We build welding cells, and we need a six-axis arc-welding robot arm, with wire feeder and torch, for small and medium steel parts.
Today the torch cable catches on fixtures, which costs us stops and broken cables.

1. Volume: 3,000 arms a year.
2. Reach: 1,440 mm from the base's swivel axis to the wrist centre.
3. Payload: 12 kg including the torch, with its centre of mass up to 50 mm in front of the tool flange and 50 mm off its axis.
4. Speed: at least 200°/s on the three axes that place the wrist, and 400°/s on the three that turn the torch.
5. Travel: the base swings at least 150° each way, and the torch turns at least 180° each way about the flange.
6. The torch cable must not swing free around the forearm. From feeder to torch it may be 1 m long at most, so that 1.2 mm wire feeds steadily.
7. Welding current: 350 A at 60% duty.
8. Repeatability at the wire: ±0.1 mm.
9. It bolts to our plinths with four M16 screws on a 260 mm square. The fixed base, without mating plugs, must fit in 350 mm width and 500 mm length.
10. Mass with feeder and torch: 200 kg at most.
11. It runs from our separate controller cabinet: 200 V motors, 24 V brakes.
12. Spatter, grinding dust and splashes: IP54.
13. No axis may sink when power fails. An overrun must end on something replaceable.

The maker works with iron and light-metal foundries, forges, machining and gear shops, sheet-metal and tube fabricators, plastics and rubber moulders, extruders, heat treaters, painters and electronics assemblers, and buys drives and bearings from catalogue suppliers.

The designer's answer:

## What the seam asks of each axis

The worst static case is the arm stretched out level. The links are 155 mm from swivel to shoulder, 614 mm to the elbow, and 640 mm forward with 200 mm up to the wrist centre. That gives 155 + 614 + √(640² + 200²) = 1,440 mm.

The payload's centre then lies 1.44 m from the shoulder and asks 12 × 9.81 × 1.44 = 170 N m. The arm's own parts add about 38 kg m × 9.81 = 373 N m, on estimated masses. The shoulder must therefore hold about 550 N m. The elbow, by the same sum, holds about 190 N m. The wrist's bending axis holds 12 × 9.81 × 0.158 = 19 N m, plus about 1 N m for the wrist itself.

## Keeping the torch cable out of the fixtures

A cable draped over the forearm needs slack for every wrist turn, and that slack is what catches. I run it through the arm instead: a 50 mm bore through the roll drive, the wrist and the tool flange.

The feeder rides behind the elbow. On the turret it would need a cable longer than both arm links together, 1.25 m, against the 1 m allowed. Behind the elbow, 850 mm is enough.

The price is twist. Forearm roll and flange add up to 150° + 210° = 360° over 0.85 m, or 424° a metre, and the strands are rated for 450. That is only 6% under the rating, and the wrist's bending comes on top. The torch cable is a wearing part, and its life has to be tested before release.

I also weigh a parallel linkage, with the elbow motor down at the shoulder. That motor weighs 3.2 kg, so at the elbow it costs the shoulder only 3.2 × 9.81 × 0.614 = 19 N m. A second bar beside the work isn't worth that.

## Swinging 170° each way without wringing the supply

Motor cables, welding current and gas must pass the swivel. Twisting them straight up its axis looks simplest, but the gas hose bears 330° a metre, so 170° needs 515 mm of free length. The shoulder axis is only 450 mm above the floor, so the run would need a mast.

The bundles bend instead. In the base is a round tray, 278 mm across, in two tiers. The motor bundle (850 mm) and the welding bundle (840 mm) lie there as clock springs, wound opposite ways round a reel that hangs from the turret. From the reel they rise through a fixed steel tube and turn with the turret. The tightest bend has a radius of about 36 mm, less than is usual for such bundles, so their sleeves wear too. A welding lead worn bare would burn against the iron, so an endurance test must set when both bundles are changed.

## Six drives

| Axis | Motor | Reduction | Rated / peak | Static need |
|---|---|---|---|---|
| Swivel | 2.6 kW | 108 | 490 / 1,200 N m | none |
| Shoulder | 2.6 kW | 121 | 780 / 1,600 N m | 550 N m |
| Elbow | 1 kW | 108 | 245 / 600 N m | 190 N m |
| Roll | 400 W | 75 | 65 / 190 N m | 20 N m |
| Bend | 150 W | 74 | 25 / 56 N m | 20 N m |
| Flange | 150 W | 40 | 16 / 35 N m | 6 N m |

The swivel works against inertia, about 78 kg m² stretched out, on estimated masses. 1,200 / 78 = 15 rad/s² brings it to 260°/s in 0.3 s.

Shoulder and elbow have cycloidal reducers with the motor on the axis. The swivel needs its middle for cables, so its motor stands beside it and drives a hollow reducer through a 24:80 gear pair. The roll axis has a hollow strain wave unit and a belt for the same reason.

The last two motors can't sit in the wrist. Beside the 50 mm cable slot each ear is 39 mm thick, and the motor is 100 mm long. They lie across the forearm and drive by belts under side covers.

The reducers' own bearings carry the first four joints; their tilting capacity has to be confirmed with the supplier. The bend axis has a ball bearing in the opposite cheek as well, and the flange runs in a crossed roller bearing of its own. Bolted flanges carry torque by friction. At the shoulder, nine M10 screws of 43 kN on an 88 mm circle slip at 9 × 43,000 × 0.15 × 0.044 = 2,550 N m, against 1,600.

## Castings from floor to wrist

The base is cast iron and the turret ductile iron, both sand-cast, because cable tray and gear room need cores. Above the shoulder every kilogram loads a motor, so the structure is aluminium A356. At 3,000 a year permanent moulds suit the arm castings; the wrist body is sand-cast. Lower arm, elbow housing, upper arm and wrist body are heat-treated to T6.

The lower arm is a closed tube with walls of about 13 mm, cast round a sand core. Pressure die casting needs steel cores that can be pulled out, which means an open channel, and that is weak in the torsion that an arm beside the middle plane sees.

Gears are case-hardened 16MnCr5, lapped in pairs. Pulleys are turned from 7075 aluminium to keep rotor inertia down. Brackets and plates are laser-cut steel.

## Play at the wire

The wire leaves the nozzle 134 × sin 31° = 69 mm off the flange axis. Gear play of 3 arcmin there moves it 0.06 mm. So the last spur mesh is set by an eccentric sleeve and the bevel pair by shims. A dowel clocks the adapter, and another clocks the torch.

## Current, gas and signals above the swivel

Two conduits loop from the turret to two clips on the lower arm. One enters the elbow under a side cover. The other holds the welding cable and the gas hose; past its clip these part, and the cable goes on to the feeder in a conduit of its own. 350 A at 60% duty heats like 270 A, which is 270 / 64 = 4.2 A/mm² in four strands of 16 mm². The leads of the two wrist motors pass beside the torch cable and leave through a sealed window into their motor room.

## Where an overrun ends

Five steel pins in urethane sleeves stop the three main axes. On the swivel, one pin serves both directions. Pin sleeve and screw head meet at 26 mm between centres on a 160 mm radius, so contact comes at 180° − 9.3° = 170.7°, just past the 170° limit. At full speed a pin bends and is replaced. The three wrist axes have no such pins; only the controller's limits hold them. Each needs a replaceable stop. The flange turns 420°, so its stop must allow more than a full turn; the room for it has to be worked out.

## Build and upkeep

The swivel is built upside down, joined to the base and turned over. The forearm gets its wrist and the bend drive, is bolted to the elbow, and is hoisted with it onto the lower arm. The flange motor, its belt and the side covers follow at the end. The roll belt is tensioned in sight before its cover goes on. The feeder's lid comes off with two screws when wire is threaded. The cable reel goes in from below, once the arm is up. Changing the main harness therefore means lifting the robot off its plinth, which is the poorest point of its service.

## Check against the brief

- **Volume:** the processes suit 3,000 a year; cost is not worked out.
- **Reach:** met, 1,440 mm.
- **Payload:** static torque is met on every axis. Fatigue of the lower arm is to be tested: I estimate ±65 MPa at the rims of the scoops in its outer face, against about 68 allowable. That is too little in hand where a crack drops the forearm: the rims must be thicker, by an amount to be worked out, and the shoulder carries the mass.
- **Speed:** met by gearing, at 230°/s or more against 200 and 470°/s or more against 400. The motors then turn at 4,600 to 5,900 rpm.
- **Travel:** met, ±170° against 150° and ±210° against 180°.
- **Torch cable:** length met, 850 mm against 1 m. As drawn it lies within the arm's outline, apart from 0.1 m between feeder and elbow. That it stays there isn't shown: how far it bows out of the open wrist at full bend has to be worked out and tested. Whether 1.2 mm wire feeds steadily round that bend is to be tested too.
- **Current:** conductors sized; heating to be tested.
- **Repeatability:** to be tested.
- **Plinth:** met, with four M16 screws on a 260 mm square, 300 mm wide against 350 and 451 mm long over the sockets against 500.
- **Mass:** met on estimate. The design figure is 158 kg, but the parts as drawn, with their wiring, come nearer 173 kg, against 200. To be weighed.
- **Supply:** met, 200 V motors and 24 V brakes.
- **IP54:** missed at the feeder, in two cable passages and in the wiring of the first four motors, else to be tested. It covers joints, motors, belt rooms and connector box. The feeder's rolls would draw a finger in, so a screwed lid covers them; openings of up to 6 mm beside it and at the pressure arms still let in dust and splashes. The cable passages through swivel and roll axis are open; the wires in these passages, and those to the first four motors where they leave the conduits, rely on their own insulation. The roll motor's plugs lie unsealed behind the elbow. The feeder needs seals, which have to be worked out round its moving pressure arms, the roll motor sealed plugs, whose room behind the elbow has to be worked out, and the wires a jacket against dust and splashes, whose flexing and twisting are to be tested.
- **Power failure:** met. The shoulder's brake holds 12 × 121 = 1,450 N m against 550, the elbow's 3.2 × 108 = 346 against 190, and the bend axis's 0.48 × 74 = 35.5 against 20. Roll and flange hold 150 and 19 against 20 and 6.
- **Overrun:** missed on the three wrist axes, which have no end stops. The three main axes have replaceable pins; a crash at speed is to be tested.

The model that follows still lacks the thicker rims, the wrist stops, the feeder's seals, the sealed plugs and the jackets. I release no arm without them, nor before the life of the bundles and of the torch cable is known.

design.py (build123d, millimetres) builds the pieces and their assembly, and ends with product, the parts list, where each made piece names the folder of its shop programs. Its other words: bodies: what moves as one, the first standing still; joins: how the copies of a body hold; joints: a tree, each at 0 in the pose drawn; couples: gears, screws, belts and cables; order: each copy with the way it comes from, and how far; show: about six seconds of the product at work; stands: false if it is held, hung or bolted down; mounted: what a wall, door or bench holds; yearly: how many are made in a year; spec: the ratings, loads, sizes and flows of such a product; drives: what moves each axis; tools: tool points with their payload; harnesses: wires and cables with their ends, holds and runs, cut to length; tolerances: datums, sizes and fits that matter, by piece. Part 1 of 6:

FILE: design.py
"""Six-axis hollow-arm welding robot, 1440 mm reach and 12 kg payload, with wire feeder and torch."""
import functools
import math
from bisect import bisect
from itertools import accumulate
from typing import NamedTuple

from build123d import *


# ---------------------------------------------------------------- Axes
SHOULDER_X, SHOULDER_Z = 155, 450
LOWER_ARM, ELBOW_RISE, UPPER_ARM, FLANGE_X = 614, 200, 640, 100
# L counts forward, U and B upward.
POSE = {"S": 0, "L": -39, "U": -9.5, "R": 6, "B": -91, "T": 0}
RANGE = {"S": (-170, 170), "L": (-90, 155), "U": (-85, 140), "R": (-150, 150), "B": (-135, 90), "T": (-210, 210)}
SPEED = {"S": 260, "L": 230, "U": 260, "R": 470, "B": 470, "T": 700}

FLOOR = Location()
SHOULDER = Pos(SHOULDER_X, 0, SHOULDER_Z)
LOWER = SHOULDER * Rot(0, POSE["L"], 0)
ELBOW = LOWER * Pos(0, 0, LOWER_ARM) * Rot(0, -POSE["U"], 0)
UPPER = ELBOW * Pos(0, 0, ELBOW_RISE) * Rot(POSE["R"], 0, 0)
WRIST = UPPER * Pos(UPPER_ARM, 0, 0) * Rot(0, -POSE["B"], 0)

FORE, AFT, LEFT, RIGHT, UP, DOWN = (Vector(v) for v in ((1, 0, 0), (-1, 0, 0), (0, 1, 0), (0, -1, 0), (0, 0, 1), (0, 0, -1)))

# ---------------------------------------------------------------- Shop sizes
STOCK, COVER_STOCK = 3, 1.5  # on cast faces that are machined
DRAFT = 1.5
LEAD = 0.5  # lead-in chamfer
SLIP = 0.04  # play of a pilot, off the shaft
TIGHT = 0.02  # of a pin or a bearing's outer ring in its seat
PITCH = {3: 0.5, 4: 0.7, 5: 0.8, 6: 1.0, 8: 1.25, 10: 1.5, 12: 1.0, 16: 2.0, 20: 1.5}  # M12 and M20 are fine threads
CLEARANCE = {3: 3.4, 4: 4.5, 5: 5.5, 6: 6.6, 8: 9, 10: 11, 16: 18}
COUNTERBORE = {3: 6.5, 4: 8, 5: 10, 6: 11, 8: 15, 10: 18, 16: 33}
HEAD = {3: 5.5, 4: 7, 5: 8.5, 6: 10, 8: 13, 10: 16, 16: 24}  # ISO 4762
HEX_KEY = {3: 2.5, 4: 3, 5: 4, 6: 5, 8: 6, 10: 8, 16: 14}
KEY = {8: 2, 10: 3, 14: 5, 16: 5, 22: 6}  # DIN 6885, by shaft


# ---------------------------------------------------------------- Kinds of feature
class Screws(NamedTuple):
    """A set of like screws. spots: under their heads; out: the way they come out; grip: what they clamp;
    sink: height of the counterbore; through: length of a thread that is tapped right through; washer: its share of the grip."""
    name: str
    spots: list
    out: Vector
    size: int
    length: float
    grip: float
    sink: float = 0
    through: float = 0
    washer: float = 0

    def moved(self, place):
        return self._replace(spots=[point(place, p) for p in self.spots], out=way(place, self.out))

    def seen_from(self, place):
        return self.moved(place.inverse())

    def holes(self, spot_face=0):
        seats = [Vector(p) - self.out * self.washer for p in self.spots]
        return Holes(self.name, seats, self.out, CLEARANCE[self.size], self.grip - self.washer + 0.5, sink=self.sink, sink_d=spot_face or COUNTERBORE[self.size])

    def holes_from_behind(self):
        return Holes(self.name, [Vector(p) - self.out * self.grip for p in self.spots], -self.out, CLEARANCE[self.size], self.grip - self.washer + self.sink + 0.5)

    def threads_from_behind(self):
        return self._replace(spots=[Vector(p) - self.out * (2 * self.grip + self.through) for p in self.spots], out=-self.out).threads()

    def counterbores(self):
        return self.holes()._replace(depth=0)

    def threads(self, spot_face=0, sink=0):
        pitch = PITCH[self.size]
        thread = self.through + 2 * pitch if self.through else self.length - self.grip + 2 * pitch
        mouths = [Vector(p) - self.out * self.grip for p in self.spots]
        return Holes(self.name, mouths, self.out, self.size - pitch, thread + 2 * pitch, self.size, thread, sink, spot_face)


class Holes(NamedTuple):
    """Drilled holes from spots inward, tapped or reamed, under a counterbore."""
    name: str
    spots: list
    out: Vector
    d: float
    depth: float
    tap: int = 0
    thread: float = 0
    sink: float = 0
    sink_d: float = 0
    reamed: bool = False

    def seen_from(self, place):
        return self._replace(spots=[point(place.inverse(), p) for p in self.spots], out=way(place.inverse(), self.out))

    def facing(self, play):
        return self._replace(out=-self.out, d=self.d + play)


class Bore(NamedTuple):
    """A round seat that rises from the middle of its floor. mouth: height of its lead-in, on seats that fit; cored: the hole that is there before."""
    name: str
    floor: tuple
    out: Vector
    d: float
    height: float
    mouth: float = 0
    cored: float = 0


class Flat(NamedTuple):
    """A milled face at a level: all that stands on it within the corners is cut away."""
    name: str
    level: float
    out: Vector
    corners: list
    height: float


def point(place, p):
    return (place * Pos(Vector(p))).position


def way(place, v):
    return point(place, v) - place.position


def at(origin, out, x=None):
    """The place of a piece whose z points along out."""
    return Location(Plane(Vector(origin), x_dir=x or (LEFT if abs(out.X) > 0.9 else FORE - out * out.X), z_dir=out))


def on(out, level, u, v):
    """A point on a face square to an axis; u and v are the two other coordinates, in the order x, y, z."""
    return Vector(level, u, v) if abs(out.X) > 0.9 else Vector(u, level, v) if abs(out.Y) > 0.9 else Vector(u, v, level)


def polar(radius, degrees, centre=(0, 0)):
    return centre[0] + radius * math.cos(math.radians(degrees)), centre[1] + radius * math.sin(math.radians(degrees))


def bolt_circle(out, level, d, count, first=0, centre=(0, 0)):
    return [on(out, level, *polar(d / 2, first + 360 * k / count, centre)) for k in range(count)]


def oblong(u0, u1, v0, v1, radius=0):
    return [(u0, v0, radius), (u1, v0, radius), (u1, v1, radius), (u0, v1, radius)]


def turned_to(centre, degrees, along, across):
    return polar(across, degrees + 90, polar(along, degrees, centre))


def slanted(centre, degrees, half, start, end, radius):
    return [(*turned_to(centre, degrees, s, t), radius) for s, t, _ in oblong(start, end, -half, half)]


def both_sides(half):
    """An outline from its half at positive v."""
    return half + [(c[0], -c[1], *c[2:]) for c in reversed(half)]


def inset(corners, by):
    """The outline that lies so far inside an anticlockwise one."""
    result = []
    for before, here, after in zip(corners[-1:] + corners[:-1], corners, corners[1:] + corners[:1]):
        a, b = (Vector(here[:2]) - Vector(before[:2])).normalized(), (Vector(after[:2]) - Vector(here[:2])).normalized()
        p = Vector(here[:2]) + UP.cross(a + b) * (by / (1 + a.dot(b)))
        result.append((p.X, p.Y, max(here[2] - by * math.copysign(1, a.cross(b).Z), 5)))
    return result


def rounded_corners(corners):
    """For each corner (u, v, radius): the point itself, or start, middle and end of its arc."""
    result = []
    for before, here, after in zip(corners[-1:] + corners[:-1], corners, corners[1:] + corners[:1]):
        p, radius = Vector(here[:2]), here[2] if len(here) > 2 else 0
        a, b = (Vector(before[:2]) - p).normalized(), (Vector(after[:2]) - p).normalized()
        half = math.radians(a.get_angle(b)) / 2
        result.append([p + a * (radius / math.tan(half)), p + (a + b).normalized() * (radius / math.sin(half) - radius), p + b * (radius / math.tan(half))] if radius else [p])
    return result


def outline(corners):
    """A face within corners (u, v) or (u, v, radius)."""
    stations, edges = rounded_corners(corners), []
    for here, after in zip(stations, stations[1:] + stations[:1]):
        if len(here) == 3:
            edges.append(Edge.make_three_point_arc(*here))
        if (after[0] - here[-1]).length > 1e-6:
            edges.append(Edge.make_line(here[-1], after[0]))
    face = Face(Wire(edges))
    return face if face.normal_at().Z > 0 else outline(corners[::-1])


def prism(corners, axis, start, end, draft=0, edge=0):
    """An outline drawn at start and extruded along an axis to end, narrowing by draft, with its far edge rounded."""
    out = Vector([abs(c) for c in axis]) * math.copysign(1, end - start)
    plane = Plane(at(on(axis, start, 0, 0), out))
    with BuildPart() as part:
        sketch = outline([(*tuple(plane.to_local_coords(on(axis, start, *c[:2])))[:2], *c[2:]) for c in corners])
        extrude(sketch, abs(end - start), taper=draft)
        if edge:
            fillet(part.faces().sort_by(Axis.Z)[-1].edges(), edge)
    return plane.location * part.solid()


def parted(corners, axis, start, parting, end, draft=DRAFT, edges=(0, 0)):
    """A prism that is widest at the parting and narrows toward both ends."""
    return prism(corners, axis, parting, start, draft, edges[0]) + prism(corners, axis, parting, end, draft, edges[1])


def turned(profile, place=FLOOR):
    """A profile (diameter, z) or (diameter, z, radius), revolved about z."""
    with BuildPart() as part:
        revolve(Plane.XZ * outline([(c[0] / 2, *c[1:]) for c in profile]), Axis.Z)
    return place * part.solid()


def chamfered(profile, size=LEAD):
    """An anticlockwise profile (diameter, z) with its square outer corners broken."""
    result = []
    for before, here, after in zip(profile[-1:] + profile[:-1], profile, profile[1:] + profile[:1]):
        a, b = Vector((here[0] - before[0]) / 2, here[1] - before[1]), Vector((after[0] - here[0]) / 2, after[1] - here[1])
        if here[0] and a.cross(b).Z > 0 and abs(a.dot(b)) < 1e-6 and min(a.length, b.length) > 2.5 * size:
            a, b = a.normalized() * size, b.normalized() * size
            result += [(here[0] - 2 * a.X, here[1] - a.Y), (here[0] + 2 * b.X, here[1] + b.Y)]
        else:
            result.append(here)
    return result


def ring(bore, d, start, end):
    return [(bore, start), (d, start), (d, end), (bore, end)]


def rod(start, out, d, length):
    return Solid.make_cylinder(d / 2, length, Plane(at(start, out)))


def cutters(feature):
    """The room that a machined feature leaves."""
    if isinstance(feature, Flat):
        return [prism(feature.corners, feature.out, feature.level, feature.level + feature.height * sum(feature.out))]
    if isinstance(feature, Bore):
        d, mouth = feature.d, feature.mouth
        wall = [(d, mouth - LEAD), (d + 2 * LEAD, mouth), (d + 2 * LEAD, feature.height)] if mouth else [(d, feature.height)]
        return [turned([(0, 0), (d, 0), *wall, (0, feature.height)], at(feature.floor, feature.out))]
    wall = [(feature.d, -feature.thread), (feature.tap, -feature.thread), (feature.tap, 0)] if feature.tap else [(feature.d, 0)]
    top = [(feature.sink_d, 0), (feature.sink_d, feature.sink), (0, feature.sink)] if feature.sink else [(0, 0)]
    hole = turned([(0, -feature.depth), *([(feature.d, -feature.depth), *wall] if feature.depth else []), *top])
    return [at(p, feature.out) * hole for p in feature.spots]


def machine(*features):
    """Cuts the features into the part that is being built."""
    for feature in features:
        add(cutters(feature), mode=Mode.SUBTRACT, clean=False)


def section(x, y0, y1, z0, z1, n, mid, slope):
    """The outline across X at x: y0 to y1 wide at height mid, z0 to z1 high. n: (above, below), 2 an ellipse, 6 nearly square. Both halves lean in from mid by slope."""
    y, half, edges = (y0 + y1) / 2, (y1 - y0) / 2, []
    for high, power in zip((z1 - mid, z0 - mid), n):
        lean = min(slope * abs(high), 0.6 * half)
        turns = [k * math.pi / 400 for k in range(401)]
        rise = [abs(math.sin(t)) ** (2 / power) if 0 < k < 400 else 0 for k, t in enumerate(turns)]
        fine = [(x, y + (half - lean * r) * math.copysign(abs(math.cos(t)) ** (2 / power), math.cos(t)), mid + high * r) for t, r in zip(turns, rise)]
        run = [0, *accumulate(math.dist(a, b) for a, b in zip(fine, fine[1:]))]
        spots = [(bisect(run, s := run[-1] * k / 12) - 1, s) for k in range(1, 12)]
        between = [Vector(fine[i]) + (Vector(fine[i + 1]) - Vector(fine[i])) * ((s - run[i]) / (run[i + 1] - run[i])) for i, s in spots]
        ends = [Vector(0, -lean, side * high).normalized() * (run[-1] / 12) for side in (1, -1)]
        edges.append(Edge.make_spline([Vector(fine[0]), *between, Vector(fine[-1])], ends, parameters=list(range(13)), scale=False))
    return Wire(edges)


def even(rows, count=16):
    """Rows at even steps, on curves that pass through the given ones and never overshoot them."""
    flat = [(*r[:5], *(r[5] if isinstance(r[5], tuple) else (r[5], r[5])), r[6]) for r in rows]
    steps = [math.hypot(b[0] - a[0], max(abs(v - u) for u, v in zip(a[1:5], b[1:5]))) for a, b in zip(flat, flat[1:])]
    rates = [[(v - u) / h for u, v in zip(a, b)] for a, b, h in zip(flat, flat[1:], steps)]
    slopes = [rates[0], *([2 * p * q / (p + q) if p * q > 0 else 0 for p, q in zip(a, b)] for a, b in zip(rates, rates[1:])), rates[-1]]
    result = []
    for i in range(count):
        s, k = i * sum(steps) / (count - 1), 0
        while k < len(steps) - 1 and s > steps[k]:
            s, k = s - steps[k], k + 1
        t, h = s / steps[k], steps[k]
        r = [(1 + 2 * t) * (1 - t) ** 2 * a + t * (1 - t) ** 2 * h * p + t * t * (3 - 2 * t) * b + t * t * (t - 1) * h * q for a, b, p, q in zip(flat[k], flat[k + 1], slopes[k], slopes[k + 1])]
        result.append((*r[:5], (r[5], r[6]), r[7]))
    return result


def lofted(rows, plane, draft=2.5):
    """A smooth solid along the plane's X through rows (x, y0, y1, z0, z1, n, mid), which leaves its mould along the plane's Z."""
    return Solid.make_loft([plane * section(*row, math.tan(math.radians(draft))) for row in even(rows)])


STANDING = Plane((0, 0, 0), x_dir=UP, z_dir=LEFT)  # rows: z, x0, x1, y0, y1, n, parting
LYING = Plane.XZ  # rows: x, z0, z1, -y1, -y0, n, -parting


class Gear(NamedTuple):
    module: float
    teeth: float
    shift: float = 0
    backlash: float = 0.06

    @property
    def radius(self):
        return self.module * self.teeth / 2

    @property
    def tip(self):
        return 2 * (self.radius + self.module * (1 + self.shift))

    def flank(self, beyond=0):
        """(radius, half the tooth's angle) at the root, and at the foot, middle and tip of the 20 degree involute."""
        angle = math.radians(20)
        base, root, tip = self.radius * math.cos(angle), self.radius + self.module * (self.shift - 1.25), self.tip / 2 + beyond
        thickness = self.module * (math.pi / 2 + 2 * self.shift * math.tan(angle)) - self.backlash
        foot = max(base, root)
        rolls = [(r, math.acos(min(base / r, 1))) for r in (root, foot, (foot + tip) / 2, tip)]
        return [(r, math.degrees(thickness / 2 / self.radius + math.tan(angle) - angle - math.tan(a) + a)) for r, a in rolls]


def flank_edges(points):
    root, foot, middle, tip = (Vector(p) for p in points)
    return [Edge.make_three_point_arc(foot, middle, tip)] + ([Edge.make_line(root, foot)] if (foot - root).length > 1e-6 else [])


def cut_teeth(gear, start, end):
    """Cuts spur teeth into the part that is being built; a tooth stands on +x."""
    sides = [[polar(r, side * (180 / gear.teeth - half)) for r, half in gear.flank(0.2)] for side in (1, -1)]
    gap = Face(Wire([*flank_edges(sides[0]), *flank_edges(sides[1]), *(Edge.make_line(sides[0][k], sides[1][k]) for k in (0, 3))]))
    gap = Solid.extrude(Pos(0, 0, start) * gap, UP * (end - start))
    add([Rot(0, 0, 360 * (k + 0.5) / gear.teeth) * gap for k in range(gear.teeth)], mode=Mode.SUBTRACT)


class Bevel(NamedTuple):
    """A straight bevel gear about z, with its apex at the origin."""
    module: float
    teeth: int
    mate: int
    toe: float = 0.72  # of the cone distance
    backlash: float = 0.015

    @property
    def cone(self):
        return math.atan2(self.teeth, self.mate)

    def heel(self, height, share=1):
        """(diameter, z) on the back cone, so many modules above the pitch line."""
        return (share * self.module * (self.teeth + 2 * height * math.cos(self.cone)), share * self.module * (self.mate / 2 - height * math.sin(self.cone)))

    def gap(self):
        """The two flanks of the gap on +x, at the heel."""
        spur = Gear(self.module, self.teeth / math.cos(self.cone), backlash=self.backlash)
        stations = [(self.heel((r - spur.radius) / self.module), (180 / spur.teeth - half) / math.cos(self.cone)) for r, half in spur.flank(0.4)]
        return [[Vector(*polar(d / 2, side * angle), z) for (d, z), angle in stations] for side in (1, -1)]


def cut_bevel_teeth(gear):
    wires = []
    for z in (gear.heel(1.5, gear.toe)[1] - 0.5, gear.heel(-1.25)[1] + 0.5):
        sides = [[p * (z / p.Z) for p in side] for side in gear.gap()]
        wires.append(Wire([*flank_edges(sides[0]), *flank_edges(sides[1]), *(Edge.make_line(sides[0][k], sides[1][k]) for k in (0, 3))]))
    gap = Solid.make_loft(wires, ruled=True)
    add([Rot(0, 0, 360 * k / gear.teeth) * gap for k in range(gear.teeth)], mode=Mode.SUBTRACT)


class Belt(NamedTuple):
    """A toothed belt with the teeth of its two pulleys. line: from their rims to its cords; groove: width, depth and tip radius."""
    name: str
    length: float
    motor: int
    driven: int
    pitch: float = 5
    line: float = 0.57
    back: float = 1.7
    groove: tuple = (3.2, 2.15, 0.45)

    def rim(self, teeth):
        return teeth * self.pitch / math.pi - 2 * self.line

    @property
    def span(self):
        straight = self.length - self.pitch * (self.motor + self.driven) / 2
        return (straight + math.sqrt(straight ** 2 - 2 * (self.rim(self.driven) - self.rim(self.motor)) ** 2)) / 4

    def groove_arcs(self, teeth):
        """The groove on +x as three arcs: tip, root and tip."""
        width, depth, tip = self.groove
        half, rim = width / 2, self.rim(teeth) / 2
        root, reach = Vector(rim - depth + half, 0), rim + 0.02 - tip
        centre = Vector(polar(reach, math.degrees(math.acos((root.X ** 2 + reach ** 2 - (half + tip) ** 2) / (2 * root.X * reach)))))
        outward, inward = centre.normalized(), (root - centre).normalized()
        first = [centre + toward.normalized() * tip for toward in (outward, outward + inward, inward)]
        last = [Vector(p.X, -p.Y) for p in reversed(first)]
        return [first, [first[-1], Vector(rim - depth, 0), last[0]], last]


class Servo(NamedTuple):
    """An AC servo motor: its flange face is z = 0, its shaft points to +z, its sockets to +x."""
    name: str
    frame: float
    body: float
    length: float
    flange: float
    pilot: float
    spigot: float
    shaft: float
    shoulder: float
    reach: float
    circle: float
    screw: int
    end_screw: int
    grams: float

    @property
    def joints(self):
        """Where stator and brake, and brake and encoder meet."""
        return -round(0.58 * self.length), -round(0.82 * self.length)

    @property
    def sockets(self):
        """The mouths of the power and the encoder socket."""
        stand = self.body / 2 + (12 if self.frame > 60 else 5)
        return Vector(stand, 0, sum(self.joints) / 2), Vector(stand, 0, (self.joints[1] - self.length) / 2)

    def screws(self, name, place, length, through=0):
        spots = bolt_circle(UP, -self.flange, self.circle, 4, 45)
        return Screws(name, spots, DOWN, self.screw, length, self.flange, through=through).moved(place)


class Reducer(NamedTuple):
    """A reducer with its main bearing: its output face is z = 0 and its body lies toward +z."""
    name: str
    output: float
    spigot: float
    body: float
    flange: float
    flange_from: float
    flange_to: float
    length: float
    input: float
    ratio: float


# ---------------------------------------------------------------- Motors, reducers and gearing
# Robot makers have these built to their own lengths and flanges. At full speed the motors of R and B turn under 6,000 rpm, the others under 5,000.
LARGE = Servo("AC servo motor 200 V 2.6 kW 8.3 N m, 3000 rpm rated and 5000 at most, frame 130, with 24 V brake 12 N m and absolute encoder", 130, 120, 152, 12, 110, 5, 22, 8, 34, 145, 8, 6, 8000)
MEDIUM = Servo("AC servo motor 200 V 1 kW 3.2 N m, frame 80, with 24 V brake 3.2 N m and absolute encoder", 80, 78, 122, 8, 70, 3, 16, 5, 30, 90, 6, 5, 3200)
SMALL = Servo("AC servo motor 200 V 400 W 1.27 N m, frame 60, with 24 V brake 2 N m and absolute encoder", 60, 59, 108, 6, 50, 3, 14, 5, 20, 70, 5, 5, 1700)
MINI = Servo("AC servo motor 200 V 150 W 0.48 N m, frame 40, with 24 V brake 0.48 N m and absolute encoder", 40, 38, 100, 5, 30, 2.5, 8, 4, 15, 46, 4, 3, 700)
S_REDUCER = Reducer("hollow cycloidal reducer 32.5:1, 490 N m, with angular contact main bearings", 150, 4, 186, 222, 32, 54, 68, 84, 32.5)
L_REDUCER = Reducer("cycloidal reducer 121:1, 784 N m, with angular contact main bearings and input gear", 128, 4, 160, 189, 30, 50, 60, 36, 121)
U_REDUCER = Reducer("cycloidal reducer 108:1, 245 N m, with angular contact main bearings and input gear", 94, 4, 110, 133, 18, 34, 60, 28, 108)
R_REDUCER = Reducer("sealed hollow pancake strain wave reducer size 40, 50:1, with crossed roller bearing", 100, 3, 112, 136, 4.5, 50, 66, 74, 50)
B_REDUCER = Reducer("sealed high-torque strain wave reducer size 17, 80:1, 29 N m, with crossed roller bearing and input shaft", 38, 2, 63, 79, 29, 34, 35, 15, 80)  # the faces of a CSG-17-2UH
S_PINION, S_GEAR = Gear(2, 24), Gear(2, 80)
# The T meshes are set to 0.02 and 0.03 of play, 3 arcmin at the flange: the spur pair by an eccentric sleeve, the bevels by shims.
T_PINION, T_GEAR = Gear(0.8, 15, 0.3, 0.01), Gear(0.8, 101, -0.3, 0.01)
BEVEL_PINION, BEVEL_WHEEL = Bevel(1.5, 12, 18), Bevel(1.5, 18, 12)
BELT_WIDTH = 9
R_BELT, B_BELT = Belt("toothed belt HTD 425-5M-9", 425, 36, 54), Belt("toothed belt HTD 600-5M-9", 600, 26, 24)
T_BELT = Belt("toothed belt GT3 750-3MGT-9", 750, 20, 80, 3, 0.38, 1.3, (2.1, 1.2, 0.25))

# Bore, outside, width. The two T seals are made to order, and the shaft bearings have rubber seals.
# Machined joints round a grease room, and the screws and plugs that enter one, get liquid sealant
S_BEARING, T_BEARING, B_BEARING, SHAFT_BEARING = (80, 100, 10), (70, 86, 8), (50, 65, 7), (10, 26, 8)
T_SHAFT = SHAFT_BEARING[0]
SLEEVE_SHIM, BEVEL_SHIM, CAP_SHIM = (4.1, 8, 0.5), (10.1, 16, 0.3), (81, 85.9, 0.5)  # each is chosen on assembly, in steps of 0.02
S_SEAL, R_SEAL, T_FRONT_SEAL, T_REAR_SEAL = (70, 85, 8), (55, 68, 8), (75, 85, 7), (53, 58, 4)
S_PASSAGE, S_HOLLOW = S_SEAL[0] + 2, S_SEAL[0] - 5  # round the cable tube, and in it
STOP_PIN_D, STOP_PIN_LENGTH = 20, 60  # tough steel: in a crash at speed it bends, and is then replaced
BUFFER_D, BUFFER_H = 28, 19
CLIP_BAND, CLIP_WIDTH, CLIP_REACH = 1.5, 15, 22  # DIN 3016, with one reach for all sizes
CONDUIT_D, TRUNK_D, LEADS_D, GROMMET_D, BRANCH_D, WRIST_BRANCH_D = 28, 18, 20, 13, 14, 14
CABLE_PORT_D = 36
POST_D, CLIP_POST = 16, 30
GASKET, GASKET_GAP = 1, 0.8
O_RING_CORD, O_RING_GROOVE = 2, (1.5, 2.8)  # the groove's depth and width
EARTH_WASHER, EARTH_LUG, NUT_FLATS, NUT_H, LOCK_NUT_H = 1, 0.8, 7, 3.2, 5  # M4
ANCHOR_WASHER, CARRIER_WASHER = (17, 30, 3), (8.4, 18, 3)
DOWEL_D, DOWEL_LENGTH, DOWEL_SEAT = 4, 10, 6  # ISO 2338


def o_ring_groove(d, z):
    """The profile of the groove in a pilot of diameter d."""
    return ring(d - 2 * O_RING_GROOVE[0], d, z - O_RING_GROOVE[1] / 2, z + O_RING_GROOVE[1] / 2)


def home_hole(spot, out):
    """One of two holes that stand in line across a joint at its zero, for a gauge with two pins."""
    return Holes("Home hole", [Vector(spot)], out, DOWEL_D, 6, reamed=True)


def stop_holes(spots, out, sink, sink_d=BUFFER_D + 2):
    return Holes("Stop pin holes", spots, out, STOP_PIN_D, STOP_PIN_LENGTH - BUFFER_H, sink=sink, sink_d=sink_d, reamed=True)


# ---------------------------------------------------------------- Base
FOOT, FOOT_H, ANCHOR_PITCH = 300, 18, 260
DRUM_D, DRUM_H, BASE_WALL = 294, 150, 8
BOX_BACK, BOX_FRONT, BOX_HALF, BOX_H = -270, -196, 128, 144
NECK_HALF, NECK_H = 92, 140
DECK_UNDER, S_FACE = 84, 100
HATCH_D, HATCH_SEAT = 186, 7
PANEL_T, PANEL_Y, PANEL_Z = 4, (-121, 68), (6, 136)
PANEL_X = BOX_BACK - GASKET_GAP
PANEL_WINDOW = oblong(PANEL_Y[0] + 17, PANEL_Y[1] - 17, 23, 119, 10)
# The bulkhead shuts the connector box off from the open cable way. Both bundles are held in a split entry frame on its box side:
# with that unscrewed they can be seen in their tray, and their plugs pass
BULKHEAD, ENTRY_YZ = (-158, -148), (-10, 46)
# The cable room is the loop tray of the S axis. A ledge parts it into two tiers, which are fettled smooth, painted and greased
TRAY_D, DUCT_HALF = DRUM_D - 2 * BASE_WALL, NECK_HALF - BASE_WALL - 2
LEDGE_Z, LEDGE_BRIDGE = (41, 46), 12  # before the entry only a bridge is left of it, which leads one bundle up and the other down
ENTRY_FRAME, ENTRY_CUTOUT, ENTRY_HOLES, ENTRY_GROMMET = (120, 58, 17), (86, 36), (103, 32), 40  # cut-out and holes of a heavy-duty connector of size 16
ENTRY_AT = at((BULKHEAD[0], *ENTRY_YZ), AFT)
S_AT = Pos(0, 0, S_FACE)
S_STOP_R, S_STOP_BOSS = 160, 56
S_HOME_WAY = Vector(polar(1, 45))

ANCHOR_TOP = FOOT_H - 2 + ANCHOR_WASHER[2]
ANCHORS = Screws("Anchor bolt", [(x * ANCHOR_PITCH / 2, y * ANCHOR_PITCH / 2, ANCHOR_TOP) for x in (1, -1) for y in (1, -1)], UP, 16, ANCHOR_TOP, ANCHOR_TOP, 4,
                 washer=ANCHOR_WASHER[2])  # drawn down to the floor only
S_OUTPUT_SCREWS = Screws("S carrier screw", bolt_circle(UP, DECK_UNDER, 122, 12, 15), DOWN, 8, 30, S_FACE - DECK_UNDER)
S_TUBE_SCREWS = Screws("S tube screw", bolt_circle(UP, DECK_UNDER - 4, 86, 4, 45), DOWN, 4, 12, 4)
HATCH_SCREWS = Screws("Floor plate screw", bolt_circle(UP, HATCH_SEAT - 2, HATCH_D + 18, 6, 30), DOWN, 4, 8, 2)
PANEL_SCREWS = Screws("Connector plate screw", [(PANEL_X - PANEL_T, y, z) for y in (-111, -55, 2, 58) for z in (14, 128)], AFT, 4, 12, PANEL_T + GASKET_GAP)
ENTRY_SCREWS = Screws("Entry frame screw, thread lock", [(x * ENTRY_HOLES[0] / 2, y * ENTRY_HOLES[1] / 2, ENTRY_FRAME[2]) for x in (-1, 1) for y in (-1, 1)], UP, 5, 25, ENTRY_FRAME[2],
                      through=BULKHEAD[1] - BULKHEAD[0]).moved(ENTRY_AT)
BASE_EARTH_SCREW = Screws("Base earth screw", [(1.5 - S_STOP_R - S_STOP_BOSS / 2 - EARTH_WASHER, 0, 98)], AFT, 4, 10, EARTH_WASHER)  # with its lug it enters 8
# Old grease leaves from under the S reducer by a gallery in the deck
GALLERY_Z = (DECK_UNDER + S_FACE) / 2
S_DRAIN = Screws("S drain plug", [(0, 145, GALLERY_Z)], LEFT, 10, 10, 0)
S_GALLERY = [S_DRAIN.threads()._replace(depth=100), Holes("Grease well", [(0, 49, S_FACE - 2)], UP, 6, S_FACE - 2 - GALLERY_Z, sink=3, sink_d=20)]
BASE_HOME = home_hole(S_HOME_WAY * 144 + UP * (DRUM_H - 10), S_HOME_WAY)
BASE_SHIPPING_WAY = Vector(polar(1, 7))
BASE_SHIPPING_HOLE = Screws("Shipping bracket screw", [BASE_SHIPPING_WAY * 144 + UP * (DRUM_H - 10)], BASE_SHIPPING_WAY, 8, 12, 0, through=BASE_WALL + 3).threads()
FOOT_EARTH_SCREW = Screws("Foot earth screw", [(-80, -139, FOOT_H - 1)], UP, 6, 10, 0)
S_STOP = stop_holes([(-S_STOP_R, 0, NECK_H - 7)], UP, 9)
BASE_UNDERSIDE = [
    Flat("Foot", 0, DOWN, oblong(BOX_BACK - 10, FOOT / 2 + 8, -FOOT / 2 - 8, FOOT / 2 + 8), 2 * STOCK),
    Bore("Floor plate recess", (0, 0, HATCH_SEAT), DOWN, HATCH_D + 34, HATCH_SEAT + 1, cored=HATCH_D - 6),
    Bore("Screw face", (0, 0, DECK_UNDER), DOWN, 180, STOCK + 1, cored=50),
    Bore("O-ring lead-in", (0, 0, DECK_UNDER + 3), DOWN, S_PASSAGE, 4, 3, 50),
    Holes("Dowel holes", [(x, y, 0) for x, y in ((-102, -132), (102, 132))], DOWN, 12, FOOT_H + 1, reamed=True),
    ANCHORS.holes_from_behind(), S_OUTPUT_SCREWS.holes(), S_TUBE_SCREWS.threads(), HATCH_SCREWS.threads()]
BASE_TOP = [
    Bore("Deck", (0, 0, S_FACE + S_REDUCER.spigot), UP, 196, STOCK + 1, cored=50),
    Bore("S reducer seat", (0, 0, S_FACE), UP, S_REDUCER.output, 5, S_REDUCER.spigot, 50),
    Bore("Cable tube bore", (0, 0, DECK_UNDER - 1), UP, S_PASSAGE, 18, 17, 50),
    ANCHORS.counterbores(), FOOT_EARTH_SCREW.threads(14, 3), S_STOP, S_GALLERY[1]]
BASE_BACK = [Flat("Connector face", BOX_BACK, AFT, oblong(-BOX_HALF - 4, BOX_HALF + 4, -4, BOX_H + 4), 2 * STOCK + 1), PANEL_SCREWS.threads(),
             BASE_EARTH_SCREW.threads(12, 3)._replace(depth=0, tap=0)]
JIG_HOLES = Holes("Fixture holes", [(x, y, FOOT_H) for x, y in ((102, -132), (-102, 132), (132, 102), (-132, -104))], UP, 6.6, FOOT_H)

# Connector plate and what it carries, as (y, z); the welding socket and the gas union stay in the casting when it comes off
ROBOT_SOCKET, WELD_SOCKET, GAS_UNION, BOARD_AT, BATTERY_AT = (-20, 46), (86, 44), (86, 84), (-14, 96), (-90, 76)
SOCKET_CUTOUT, WELD_SOCKET_D, GAS_UNION_D = (82, 36), 20, 12
BOARD, BOARD_T, BOARD_HOLES, BOARD_LIFT = (104, 40), 1.6, (94, 30), 7
PANEL_AT = Location(Plane((PANEL_X, 0, 0), x_dir=LEFT, z_dir=FORE))
BOX_AT = PANEL_AT * Pos(0, 0, GASKET_GAP)
BOX_WALL = 14
SOCKET_THREADS = [Holes("Socket thread", [(BOX_BACK, *spot)], AFT, d - PITCH[d], BOX_WALL + 7, d, BOX_WALL + 4) for spot, d in ((WELD_SOCKET, WELD_SOCKET_D), (GAS_UNION, GAS_UNION_D))]
BASE_DRILLED = [*SOCKET_THREADS, BASE_EARTH_SCREW.threads(), ENTRY_SCREWS.threads(), S_GALLERY[0], BASE_HOME, BASE_SHIPPING_HOLE]
SOCKET_SCREWS = Screws("Socket screw", [(PANEL_X - PANEL_T - 4, ROBOT_SOCKET[0] + y, ROBOT_SOCKET[1] + z) for y in (-47, 47) for z in (-16, 16)], AFT, 4, 8, 4, through=PANEL_T)
BOARD_SCREWS = Screws("Board screw", [(PANEL_X + BOARD_LIFT + BOARD_T, BOARD_AT[0] + y * BOARD_HOLES[0] / 2, BOARD_AT[1] + z * BOARD_HOLES[1] / 2) for y in (-1, 1) for z in (-1, 1)],
                      FORE, 3, 12, BOARD_LIFT + BOARD_T, through=PANEL_T)
# Each earth lead has a stud of its own: a screw from outside, jammed by a nut on a serrated washer. The lug lies between this nut and a lock nut.
EARTH_SCREWS = Screws("Earth screw", [(PANEL_X - PANEL_T, 43, z) for z in (50, 66)], AFT, 4, 16, 0, through=PANEL_T)
EARTH_STUDS = [at((PANEL_X + EARTH_WASHER, y, z), FORE) for _, y, z in EARTH_SCREWS.spots]
BATTERY_SCREWS = Screws("Battery screw", [(PANEL_X + 3, BATTERY_AT[0], BATTERY_AT[1] + z) for z in (-32, 32)], FORE, 3, 6, 3, through=PANEL_T)

# ---------------------------------------------------------------- Turret
TURRET_UNDER = S_FACE + S_REDUCER.flange_to
TURRET_D, SKIRT_X, TURRET_TOP = 320, 17, 218  # the skirt is set forward, so that it takes in the stop bolt
SHELF_UNDER, SHELF_TOP, SHELF_CROWN, SHELF_EDGE = 171, 204, 2200, 9
SHELF = [(44, -168, 30), (110, -60, 40), (52, 150, 20), (-130, 150, 70), (-236, 76, 70), (-240, 0, 100), (-236, -72, 70), (-150, -168, 60)]
SHELF_POCKET = [(0, -146, 6), (0, -40, 6), (-80, 0, 6), (-80, 132, 8), (-124, 132, 50), (-219, 66, 50), (-219, -66, 50), (-142, -146, 40)]
UPRIGHT = [(178, -120, 162, -96, 84, 2.8, 0), (236, -92, 183, -68, 64, 3.6, 0), (290, -24, 208, -50, 44, 4.4, 0), (335, 40, 229, -38, 28, 5, 0),
           (395, 58, 251, -34, 19, 5, 0), (445, 58, 254, -33, 17, 5, 0)]
UPRIGHT_ROOM = [(TURRET_TOP + STOCK - 8, -76, 156, -64, 59, 3.2, 0), (250, -56, 175, -52, 48, 3.8, 0), (290, -4, 196, -36, 33, 4.2, 0), (318, 40, 209, -19, 23, 4, 0),
                (350, 60, 223, -18, 16, 4, 0), (400, 69, 240, -16, 9, 4, 0)]
DISC_D, DISC_RIGHT, DISC_LEFT = 212, -36, 20
LUG = (108, 142, 588)  # from x, to x, top
L_FACE = -8
S_MOTOR_Y = S_PINION.radius + S_GEAR.radius
S_GEAR_Z, S_GEAR_WIDTH, S_BEARING_Z, S_SEAL_Z = 175, 15, 196, 207
S_MOTOR_AT = at((0, S_MOTOR_Y, TURRET_TOP), DOWN, AFT)
L_MOTOR_AT = at((SHOULDER_X, DISC_LEFT, SHOULDER_Z), RIGHT, DOWN)
L_AT = SHOULDER * at((0, L_FACE, 0), RIGHT)
SHOULDER_XZ = (SHOULDER_X, SHOULDER_Z)
POST_SEAT = SHELF_TOP - 5
# The guard and the hood are shells that stand on their own bosses.
GUARD_RIM, GUARD_TOP, GUARD_WALL, GUARD_SINK = SHELF_TOP + 2, 275, 4, 4
GUARD_SEAT = GUARD_TOP - GUARD_SINK
GUARD = [(-142, -90, 18), (-160, -32, 18), (-208, 14, 30), (-136, 90, 20), (-128, 140, 18), (-204, 146, 40), (-262, 68, 110), (-258, -48, 130), (-196, -160, 22)]
GUARD_HUMP, HUMP_TOP, HUMP_CROWN = oblong(-190, -78, 110, 162, 22), 316, (-112, 105)  # it shields the plugs of the S motor; x and radius of its crown
GUARD_WAY = [(-170, GUARD_RIM), (80, GUARD_RIM), (68, 261, 14), (-166, 261)]  # over the conduits only its lip comes down
GUARD_EYE = Holes("Eye", [(-198, -122, GUARD_TOP)], UP, CLEARANCE[6], GUARD_WALL + 1)  # for a cable tie
HOOD = oblong(-88, 24, -144, -30, 22)  # over the inner conduit
HOOD_ARCH = [(-138, GUARD_RIM), (-99, GUARD_RIM), (-102, 260, 15), (-135, 260, 15)]
HOOD_FLANK = [(-98, GUARD_RIM), (-10, GUARD_RIM), (-14, GUARD_TOP + 4), (-58, GUARD_TOP + 4), (-73, 240, 80)]  # open toward the upright

# The cable reel hangs from the turret, by a stem through the S tube, into the loop tray. Each tier has a disc and a spool;
# the spools stand off the axis, so that the bundles rise behind them into the tube
REEL_D, REEL_T = HATCH_D - 8, 2
TIERS = (FOOT_H, LEDGE_Z[1])  # their floors
SPOOL_D, SPOOL_H, SPOOL_X = 56, TIERS[1] - TIERS[0] - REEL_T, 28
REEL_SLOT = (41, 26, -172, 48)  # the way up from the lower tier: its radius round the spool, width, start and arc
TIE_SLOT, TIE_PITCH = (9, 3), 19
TIE_Y = (SPOOL_D + TIE_SLOT[1] + TIE_PITCH) / 2
REEL_SPACER, SPACER_SINK, REEL_ARM_T = (6.4, 12, 18), 1.5, 6  # the spacers are let into deck and arm
SPOOL_SPIGOT, REEL_PLAY = (16, 4), 0.3  # it centres the disc and the spool under it
REEL_ARM = [(20, -38, 14), (20, 38, 14), (-86, 38, 7), (-86, 22, 7), (2, 22, 6), (2, -22, 6), (-29, -22, 10), (-61, 5, 7), (-71, -7, 7), (-35, -38, 20)]
STEM, STEM_X, STEM_PITCH = (12, 25), 10, 14
STEM_Z = (TIERS[1] + SPOOL_H, TURRET_TOP + REEL_SPACER[2] - 2 * SPACER_SINK)
SPOOL_SINK = 5.5
SPOOL_AT = Pos(SPOOL_X, 0, TIERS[0])

REEL_ARM_SCREWS = Screws("Reel arm screw, thread lock", [(x, y, STEM_Z[1] + REEL_ARM_T) for x, y in ((-60, -6), (-78, 30))], UP, 6, 30, REEL_ARM_T + REEL_SPACER[2] - SPACER_SINK)
STEM_SCREWS = Screws("Stem screw, thread lock", [(STEM_X, y * STEM_PITCH / 2, STEM_Z[1] + REEL_ARM_T) for y in (-1, 1)], UP, 5, 16, REEL_ARM_T)
SPOOL_SCREWS = Screws("Spool screw, thread lock", [(x, y, TIERS[0] + SPOOL_SINK) for x, y, _ in STEM_SCREWS.spots], DOWN, 5, 60, STEM_Z[0] - TIERS[0] - SPOOL_SINK, SPOOL_SINK)
DISC_SCREWS = Screws("Reel disc screw, thread lock", bolt_circle(UP, TIERS[0] - REEL_T, 36, 2, 90, (SPOOL_X, 0)), DOWN, 5, 12, REEL_T)
STEM_DOWELS = [Holes("Dowel hole", [(STEM_X, 0, z)], out, DOWEL_D, DOWEL_SEAT, reamed=True) for z, out in zip(STEM_Z, (DOWN, UP))]
SPOOL_UNDERSIDE = [holes.seen_from(SPOOL_AT) for holes in (SPOOL_SCREWS.holes()._replace(depth=SPOOL_H - SPOOL_SINK + 0.5), DISC_SCREWS.threads())]
SPOOL_TOP = [Bore("Spigot seat", (0, 0, SPOOL_H - SPOOL_SPIGOT[1]), UP, SPOOL_SPIGOT[0] + REEL_PLAY, SPOOL_SPIGOT[1] + 1),
             STEM_DOWELS[0].facing(0.2).seen_from(Pos(SPOOL_X, 0, TIERS[1]))]
REEL_ARM_HOLES = [Holes("Spacer seat", [(x, y, STEM_Z[1] + SPACER_SINK) for x, y, _ in REEL_ARM_SCREWS.spots], DOWN, CLEARANCE[6], REEL_ARM_T, sink=SPACER_SINK, sink_d=REEL_SPACER[1] + REEL_PLAY),
                  STEM_SCREWS.holes_from_behind(), STEM_DOWELS[1].facing(0.2)._replace(depth=REEL_ARM_T + 0.5)]
S_CASE_SCREWS = Screws("S case screw", bolt_circle(UP, S_FACE + S_REDUCER.flange_from, 204, 8, 22.5), DOWN, 10, 40, S_REDUCER.flange_to - S_REDUCER.flange_from)
S_STOP_BOLT = Screws("S stop bolt", [(S_STOP_R, 0, TURRET_UNDER + 4)], DOWN, 16, 20, 0)  # its sunk head takes the blow
S_MOTOR_SCREWS = LARGE.screws("S motor screw", S_MOTOR_AT, 25)
L_MOTOR_SCREWS = LARGE.screws("L motor screw", L_MOTOR_AT, 25)
L_OUTPUT_SCREWS = Screws("L carrier screw", bolt_circle(LEFT, L_FACE + 12, 88, 9, 10, SHOULDER_XZ), LEFT, 10, 30, 12, 11)
S_GEAR_SCREWS = Screws("S gear screw", bolt_circle(UP, S_GEAR_Z + S_GEAR_WIDTH, 100, 6), UP, 5, 20, S_GEAR_WIDTH - 2, through=8)
GUARD_SCREWS = Screws("Guard screw", [(x, y, GUARD_SEAT) for x, y in ((-167, -80), (-177, -50), (-166, 92))], UP, 6, 80, GUARD_SEAT - POST_SEAT, GUARD_SINK + 1, 12)
HOOD_SCREWS = Screws("Hood screw", [(x, -91, GUARD_SEAT) for x in (-62, -36)], UP, 6, 80, GUARD_SEAT - POST_SEAT, GUARD_SINK + 1)
GUARD_BUMPER = Screws("Guard bumper", [(-210, 48, GUARD_TOP)], UP, 5, 6, 0, through=GUARD_WALL + 3)
TURRET_CLIP_SCREWS = Screws("Turret clip screw", [(x, y, POST_SEAT + CLIP_POST + 2 * CLIP_BAND) for x, y in ((-140, 28), (-104, -138))], UP, 6, 45, CLIP_POST + 2 * CLIP_BAND, through=12)
L_STOPS = stop_holes([(76, DISC_RIGHT, 334), (156, DISC_RIGHT, 318)], RIGHT, 12)
S_PLUG = Screws("S grease plug", [(-58, 14, TURRET_TOP)], UP, 6, 8, 0, through=TURRET_TOP - S_BEARING_Z)
# Grease goes from the hub's plugs through the L reducer, and leaves its motor side by a gallery between two carrier screws
L_DRAIN_WAY = on(LEFT, 0, *polar(1, 30))
L_DRAIN = Screws("L drain plug", [SHOULDER.position + L_DRAIN_WAY * (DISC_D / 2 + 0.2)], L_DRAIN_WAY, 10, 10, 0)
L_GALLERY = L_DRAIN.threads()._replace(depth=86)
DRAIN_HOLES = Holes("Drain holes", [(x, y, SHELF_TOP - 14) for x, y in ((-206, 20), (-14, -128))], DOWN, 6.6, 15)
SHIPPING_HOLES = Screws("Shipping bracket screw", [(-89, -168, 186), (12, -168, 186), (197, DISC_RIGHT - 3, 332)], RIGHT, 8, 13, 0).threads()
TURRET_DRILLED = [SHIPPING_HOLES, L_GALLERY, home_hole(S_HOME_WAY * (TURRET_D / 2 + SKIRT_X * S_HOME_WAY.X) + UP * (TURRET_UNDER + 10), S_HOME_WAY), home_hole((SHOULDER_X - DISC_D / 2, DISC_RIGHT + 8, SHOULDER_Z), AFT)]
TURRET_UNDERSIDE = [
    Flat("Underside", TURRET_UNDER, DOWN, oblong(-150, 184, -166, 182), 2 * STOCK + 1),
    Bore("S reducer seat", (0, 0, TURRET_UNDER + 15), DOWN, S_REDUCER.body, 16, 15, 170),
    Bore("Gear room", (0, 0, S_BEARING_Z), DOWN, 122, STOCK + 1, cored=56),
    Bore("Centre gear bearing seat", (0, 0, S_BEARING_Z + S_BEARING[2] + 0.2), DOWN, S_BEARING[1] + TIGHT, 11, S_BEARING[2] + 0.2, 56),  # G6: the ring slides
    Bore("Bearing relief", (0, 0, S_SEAL_Z), DOWN, 93, 2, cored=56),
    Bore("S seal seat", (0, 0, S_SEAL_Z + S_SEAL[2]), DOWN, S_SEAL[1], 9, S_SEAL[2], 56),
    S_CASE_SCREWS.threads(), S_STOP_BOLT.threads(HEAD[16] + 0.5, 5), DRAIN_HOLES]

TURRET_DECK = [
    Flat("S motor pad", TURRET_TOP, UP, oblong(-73, 69, 38.5, 184, 9), STOCK + 2),
    Bore("S motor seat", (0, S_MOTOR_Y, TURRET_TOP - 6), UP, LARGE.pilot, 7, 6),
    Bore("Pinion room", (0, S_MOTOR_Y, TURRET_UNDER + 14), UP, 58, 45),
    S_MOTOR_SCREWS.threads(), S_PLUG.threads(14, 6), GUARD_SCREWS.threads(POST_D + 2, 8), HOOD_SCREWS.threads(POST_D + 2, 16), TURRET_CLIP_SCREWS.threads(POST_D + 2, 8),
    REEL_ARM_SCREWS.threads(REEL_SPACER[1] + REEL_PLAY, 8)]
TURRET_RIGHT = [
    Bore("Disc face", (SHOULDER_X, DISC_RIGHT, SHOULDER_Z), RIGHT, DISC_D + 4, STOCK + 1, cored=150),
    Bore("L reducer room", (SHOULDER_X, L_FACE - L_REDUCER.spigot, SHOULDER_Z), RIGHT, L_REDUCER.body + 6, 25, cored=40),
    Bore("L reducer seat", (SHOULDER_X, L_FACE, SHOULDER_Z), RIGHT, L_REDUCER.output, 5, L_REDUCER.spigot, 40),
    Holes("Lifting eye", [((LUG[0] + LUG[1]) / 2, DISC_RIGHT + 3, LUG[2] - 15)], RIGHT, 14, 46, sink=4, sink_d=20),
    L_STOPS]
TURRET_LEFT = [
    Bore("L motor face", (SHOULDER_X, DISC_LEFT, SHOULDER_Z), LEFT, DISC_D - 12, 8, cored=40),
    Bore("L motor seat", (SHOULDER_X, DISC_LEFT - 5.5, SHOULDER_Z), LEFT, LARGE.pilot, 6.5, 5.5, 40),
    L_OUTPUT_SCREWS.holes(), L_MOTOR_SCREWS.threads()]

# ---------------------------------------------------------------- Lower arm
HUB_D, HUB_IN, HUB_OUT, HUB_CROWN = 208, -38, -88, -94
HEAD_D, HEAD_IN, HEAD_OUT = 134, -101, -152
ARM_ROWS = [(20, -98, 92, -82, -42, 4, -50), (64, -100, 80, -91, -39, 4, -52), (115, -98, 39, -112, -40, 4, -62), (175, -95, 7, -131, -52, 4, -75), (250, -94, -11, -142, -66, 4, -104),
            (330, -95, -17, -148, -76, 4, -107), (400, -96, -17, -150, -82, 4, -115), (480, -92, -5, -152, -92, 4, -119), (535, -82, 24, -152, -101, (4, 5), -121),
            (580, -70, 52, -152, -103, (4, 7), -121), (612, -60, 58, -150, -105, (4, 5), -121)]  # the outer face runs flush into the head
ARM_ROOM = [(72, -90, 58, -67, -51, 3.4, -58), (112, -87, 26, -86, -53, 3.2, -66), (175, -82, -8, -114, -66, 3.4, -86), (250, -81, -24, -129, -80, 3.4, -102), (330, -82, -30, -135, -90, 3.4, -111),
            (400, -83, -30, -137, -96, 3.4, -117), (480, -79, -19, -139, -106, 3.4, -122), (512, -74, -4, -141, -108, 3.2, -124)]  # a full wall parts it from the head's scoop
HUB_SCOOP = [(-72, 20, 20), (66, 20, 20), (-52, 236, 26)]
HEAD_SCOOP = [(-46, 660, 44), (-50, 580, 60), (-62, 506, 16), (46, 584, 44), (46, 660, 44)]
PAD = (-108, -14, 256, 340, -152)  # back, front, from z, to z, outer face
L_SEAT = L_FACE - L_REDUCER.flange_to
L_FLOOR = Vector(0, L_SEAT - 11, 0)
U_FACE = -112
U_AT = at((0, U_FACE, 0), LEFT)
SHIELD_T, SHIELD_IN, SHIELD_OUT, SHIELD_BACK = 2, -134, -184, -29
ARM_CLIP_Z = 304

L_CASE_SCREWS = Screws("L case screw", bolt_circle(RIGHT, L_SEAT - 22, 175, 16, 11.25), RIGHT, 8, 35, 22, 30)
U_OUTPUT_SCREWS = Screws("U carrier screw", bolt_circle(RIGHT, U_FACE - 12 - CARRIER_WASHER[2], 66, 8, 22.5, (0, LOWER_ARM)), RIGHT, 8, 30, 12 + CARRIER_WASHER[2], 30, washer=CARRIER_WASHER[2])
ARM_CLIP_SCREWS = Screws("Arm clip screw, thread lock", [(x, PAD[4] - CLIP_BAND, ARM_CLIP_Z) for x in (-23, -99)], RIGHT, 6, 12, CLIP_BAND)
SHIELD_SCREWS = Screws("Shield screw, thread lock", [(PAD[1] + SHIELD_T, -144, z) for z in (277, 321)], FORE, 5, 12, SHIELD_T)
ARM_PLUGS = [Screws("L grease plug", [(x, HUB_OUT - 2, 0) for x in (-52, 52)], RIGHT, 6, 8, 0, through=21), Screws("U grease plug", [(0, U_FACE - 12, LOWER_ARM)], RIGHT, 6, 8, 0, through=12)]
LOWER_ARM_INSIDE = [
    Bore("Hub face", (0, HUB_IN, 0), LEFT, HUB_D + 6, STOCK + 1, cored=180),
    Bore("L flange room", (0, L_SEAT, 0), LEFT, L_REDUCER.flange + 3, HUB_IN - L_SEAT + 1, cored=L_REDUCER.body),
    Bore("L reducer seat", L_FLOOR, LEFT, L_REDUCER.body, 12, 11, L_REDUCER.body - 8),
    Bore("Head face", (0, HEAD_IN, LOWER_ARM), LEFT, HEAD_D + 10, STOCK + 1),
    Bore("U reducer room", (0, U_FACE + U_REDUCER.spigot, LOWER_ARM), LEFT, U_REDUCER.body + 4, 8),
    Bore("U reducer seat", (0, U_FACE, LOWER_ARM), LEFT, U_REDUCER.output, 5, U_REDUCER.spigot)]
LOWER_ARM_OUTSIDE = [
    Flat("Clip pad", PAD[4], RIGHT, oblong(PAD[0] - 4, PAD[1] + 8, PAD[2] - 4, PAD[3] + 4), STOCK + 1),
    Flat("Shield pad", SHIELD_IN + 1, RIGHT, oblong(PAD[1], PAD[1] + 30, PAD[2] - 12, PAD[3] + 12, 11), SHIELD_IN + 2 - PAD[4]),
    L_CASE_SCREWS.holes(), U_OUTPUT_SCREWS.holes(CARRIER_WASHER[1] + 1), *(plugs.threads(14, 8) for plugs in ARM_PLUGS), ARM_CLIP_SCREWS.threads()]
VENT_HOLES = Holes("Vent holes", [(-34, -38, 128), (-42, -96, 534)], LEFT, 6.6, 54)  # they drain the hollow and the head's scoop, and take the fixture's screws
LOWER_ARM_DRILLED = [SHIELD_SCREWS.threads(), Screws("Accessory screw", [(HEAD_D / 2 - 2, HEAD_OUT + 18, LOWER_ARM - 20)], FORE, 6, 10, 0).threads(),
                     home_hole((-HUB_D / 2, HUB_IN - 8, 0), AFT), home_hole((-HEAD_D / 2, HEAD_IN - 8, LOWER_ARM), AFT)]

# ---------------------------------------------------------------- Elbow
ELBOW_PARTING = -25
HOUSING_BACK, HOUSING_FRONT, HOUSING_SIDE = 82, 226, -150
HOUSING_WALL = 13  # under the side cover
HOUSING_ROWS = [(HOUSING_BACK - STOCK, 107, 293, -82, 168, (5, 2), 25), (130, 107, 293, -82, 168, (5, 2), 25), (176, 108, 292, -82, 165, (4.6, 2), 25),
                (204, 113, 287, -81, 146, (3.4, 2), 25), (220, 118, 282, -79, 112, (2.4, 2), 25), (HOUSING_FRONT + STOCK, 122, 278, -77, 82, (1.9, 2.2), 25)]
HOUSING_ROOM = [(98, 117, 283, 10, 158, (5, 4), 30), (130, 117, 283, 10, 158, (5, 4), 30), (174, 118, 282, 10, 155, (4.6, 4), 30), (198, 122, 278, 10, 138, (3.4, 4), 30),
                (212, 127, 273, 10, 106, (2.4, 4), 30)]
BARREL_D, BARREL_LEFT = 142, 15
LEG = [(-58, 22, 22), (32, -66, 24), (226, 142, 22), (190, 176, 22), (96, 176, 22), (94, 114, 6), (14, 117, 34)]
LEG_RIGHT, LEG_LEFT = -76, 12
LEG_ROOM = [(-18, 58, 7), (48, 56, 24), (62, -18, 7), (190, 120, 9), (112, 120, 9), (100, 102, 9), (22, 104, 16)]
U_SEAT, U_MOTOR_Y = U_FACE + U_REDUCER.flange_to, -40
R_FACE = 180
R_WALL = (R_FACE - R_REDUCER.flange_to - 14, R_FACE - R_REDUCER.flange_to)
R_AXIS = (0, ELBOW_RISE)
R_MOTOR_ANGLE = 160
R_MOTOR_YZ = polar(R_BELT.span, R_MOTOR_ANGLE, R_AXIS)
GEAR_COVER_T = 10
GEAR_COVER_X = HOUSING_BACK - GEAR_COVER_T
# The R motor's flange lies on the housing itself, so that the belt goes on and is tensioned in sight; the gear cover then laps its edge
# Its sizes count from the motor's axis: outward along the belt, and across it.
R_FLANGE_T, R_FLANGE_END, R_FLANGE_HALF, R_FLANGE_SLIDE, R_FLANGE_LAP = 6, 50, 55, 3, 8
GEAR_COVER = [(80, 123, 72), (80, 283, 78), *((*turned_to(R_MOTOR_YZ, R_MOTOR_ANGLE, R_FLANGE_LAP - R_FLANGE_END, across), 6) for across in (-72, 68)), (-52, 123, 44)]
CABLE_PORT = (-112, 150)
SIDE_COVER = [(82, 120, 22), (196, 120, 46), (196, 266, 50), (82, 258, 22)]
SIDE_COVER_H, SIDE_COVER_WALL = 42, 4
SIDE_COVER_LUGS = {(110, 250): 94, (174, 241): 45, (178, 141): 318, (134, 130): 270, (92, 196): 180}  # with the way to the wall
SIDE_ROOM = [(146, 142, 12), (184, 152, 14), (184, 214, 20), (152, 248, 14), (124, 248, 12), (124, 172, 12)]
SPOUT_WAY = Vector(1, 0, 1).normalized()
SPOUT = Vector(88, HOUSING_SIDE - CLIP_BAND - CONDUIT_D / 2, 122)
ELBOW_CLIP = SPOUT + SPOUT_WAY * 42
U_MOTOR_AT = at((0, U_MOTOR_Y, 0), RIGHT, FORE)
R_AT = at((R_FACE, 0, ELBOW_RISE), AFT)
R_MOTOR_AT = at((HOUSING_BACK - R_FLANGE_T, *R_MOTOR_YZ), FORE, DOWN)
R_PULLEY_X = R_FACE - R_REDUCER.length - 9
BRACKET_T, BRACKET_HALF, BRACKET_TOP, BRACKET_BACK = 6, 38, 160, -204
FEEDER_X = (-204, -62)
COUPLER_AT = Vector(88, LEG_RIGHT + 1, 86)

U_CASE_SCREWS = Screws("U case screw", bolt_circle(RIGHT, U_FACE + U_REDUCER.flange_from, 122, 16, 11.25), RIGHT, 5, 25, U_REDUCER.flange_to - U_REDUCER.flange_from)
U_MOTOR_SCREWS = MEDIUM.screws("U motor screw", U_MOTOR_AT, 18, 11)
R_CASE_SCREWS = Screws("R case screw", bolt_circle(AFT, R_WALL[0], 125, 12, 15, R_AXIS), AFT, 5, 25, 14)
R_MOTOR_SCREWS = SMALL.screws("R motor screw", R_MOTOR_AT, 12, R_FLANGE_T)
R_FLANGE_SCREWS = Screws("R flange screw, thread lock", [(HOUSING_BACK - R_FLANGE_T, *turned_to(R_MOTOR_YZ, R_MOTOR_ANGLE, *spot)) for spot in both_sides([(-24, 47.5), (35, 33)])], AFT, 4, 16, R_FLANGE_T)
GEAR_COVER_SCREWS = Screws("Gear cover screw", [(GEAR_COVER_X + 4, y, z) for y, z in ((74, 200), (46, 259), (-14, 277), (-60, 150), (46, 141))], AFT, 4, 16, 6, 5)
SIDE_COVER_SCREWS = Screws("Elbow cover screw", [(x, HOUSING_SIDE - 23, z) for x, z in SIDE_COVER_LUGS], RIGHT, 4, 30, 23, 22)
ELBOW_CLIP_SCREW = Screws("Elbow clip screw, thread lock", [ELBOW_CLIP + Vector(-1, 0, 1).normalized() * CLIP_REACH + LEFT * (CONDUIT_D / 2)], RIGHT, 6, 10, CLIP_BAND, through=HOUSING_WALL)
BRACKET_SCREWS = Screws("Bracket screw, thread lock", [(GEAR_COVER_X - BRACKET_T, y, 136) for y in (-24, 0, 24)], AFT, 6, 14, BRACKET_T, through=GEAR_COVER_T)
BRANCH_CLIP_SCREW = Screws("Branch clip screw, thread lock", [(-4, -30, BRACKET_TOP + CLIP_BAND)], UP, 6, 8, CLIP_BAND, through=BRACKET_T)
FEEDER_SCREWS = Screws("Feeder screw", [(x, y, BRACKET_TOP + 8) for x in (-175, -73) for y in (-30, 30)], UP, 5, 14, 8, through=BRACKET_T)
FEEDER_DRIVE_SCREWS = Screws("Feeder motor screw", [(x, 58, z) for x in (-160, -120) for z in (186, 214)], LEFT, 5, 45, 35)
COUPLER_SCREW = Screws("Coupler screw", [COUPLER_AT + RIGHT * 22], RIGHT, 5, 30, 22, 10, 12)
U_STOPS = stop_holes([(93, HEAD_IN + 2, 28), (33.5, HEAD_IN + 2, 101)], RIGHT, 0)  # the second keeps the lower arm off the R motor
STOP_FACES = [Bore("Stop face", spot, RIGHT, 40, STOCK + 1) for spot in U_STOPS.spots]
R_PLUGS = [Screws(name, [(R_FACE - 28, out.Y * R_REDUCER.flange / 2, ELBOW_RISE)], out, 6, 6, 0, through=8) for name, out in (("R grease plug", LEFT), ("R drain plug", RIGHT))]  # in the reducer's case
U_DRAIN = Screws("U drain plug", [(0, U_MOTOR_Y - 7, 0.5 - BARREL_D / 2)], DOWN, 6, 6, 0)
ELBOW_DRILLED = [*(Holes("Way to the plug", [Vector(plug.spots[0]) + plug.out * 15], plug.out, 11, 16) for plug in R_PLUGS), U_DRAIN.threads()._replace(depth=37),
                 home_hole((1 - BARREL_D / 2, U_SEAT + 8, 0), AFT), home_hole((HOUSING_FRONT - 8, 80, ELBOW_RISE), LEFT)]
GEAR_COVER_DOWELS = Holes("Dowel holes", [(HOUSING_BACK, y, z) for y, z in ((14, 276), (-37, 135))], AFT, DOWEL_D, DOWEL_SEAT, reamed=True)
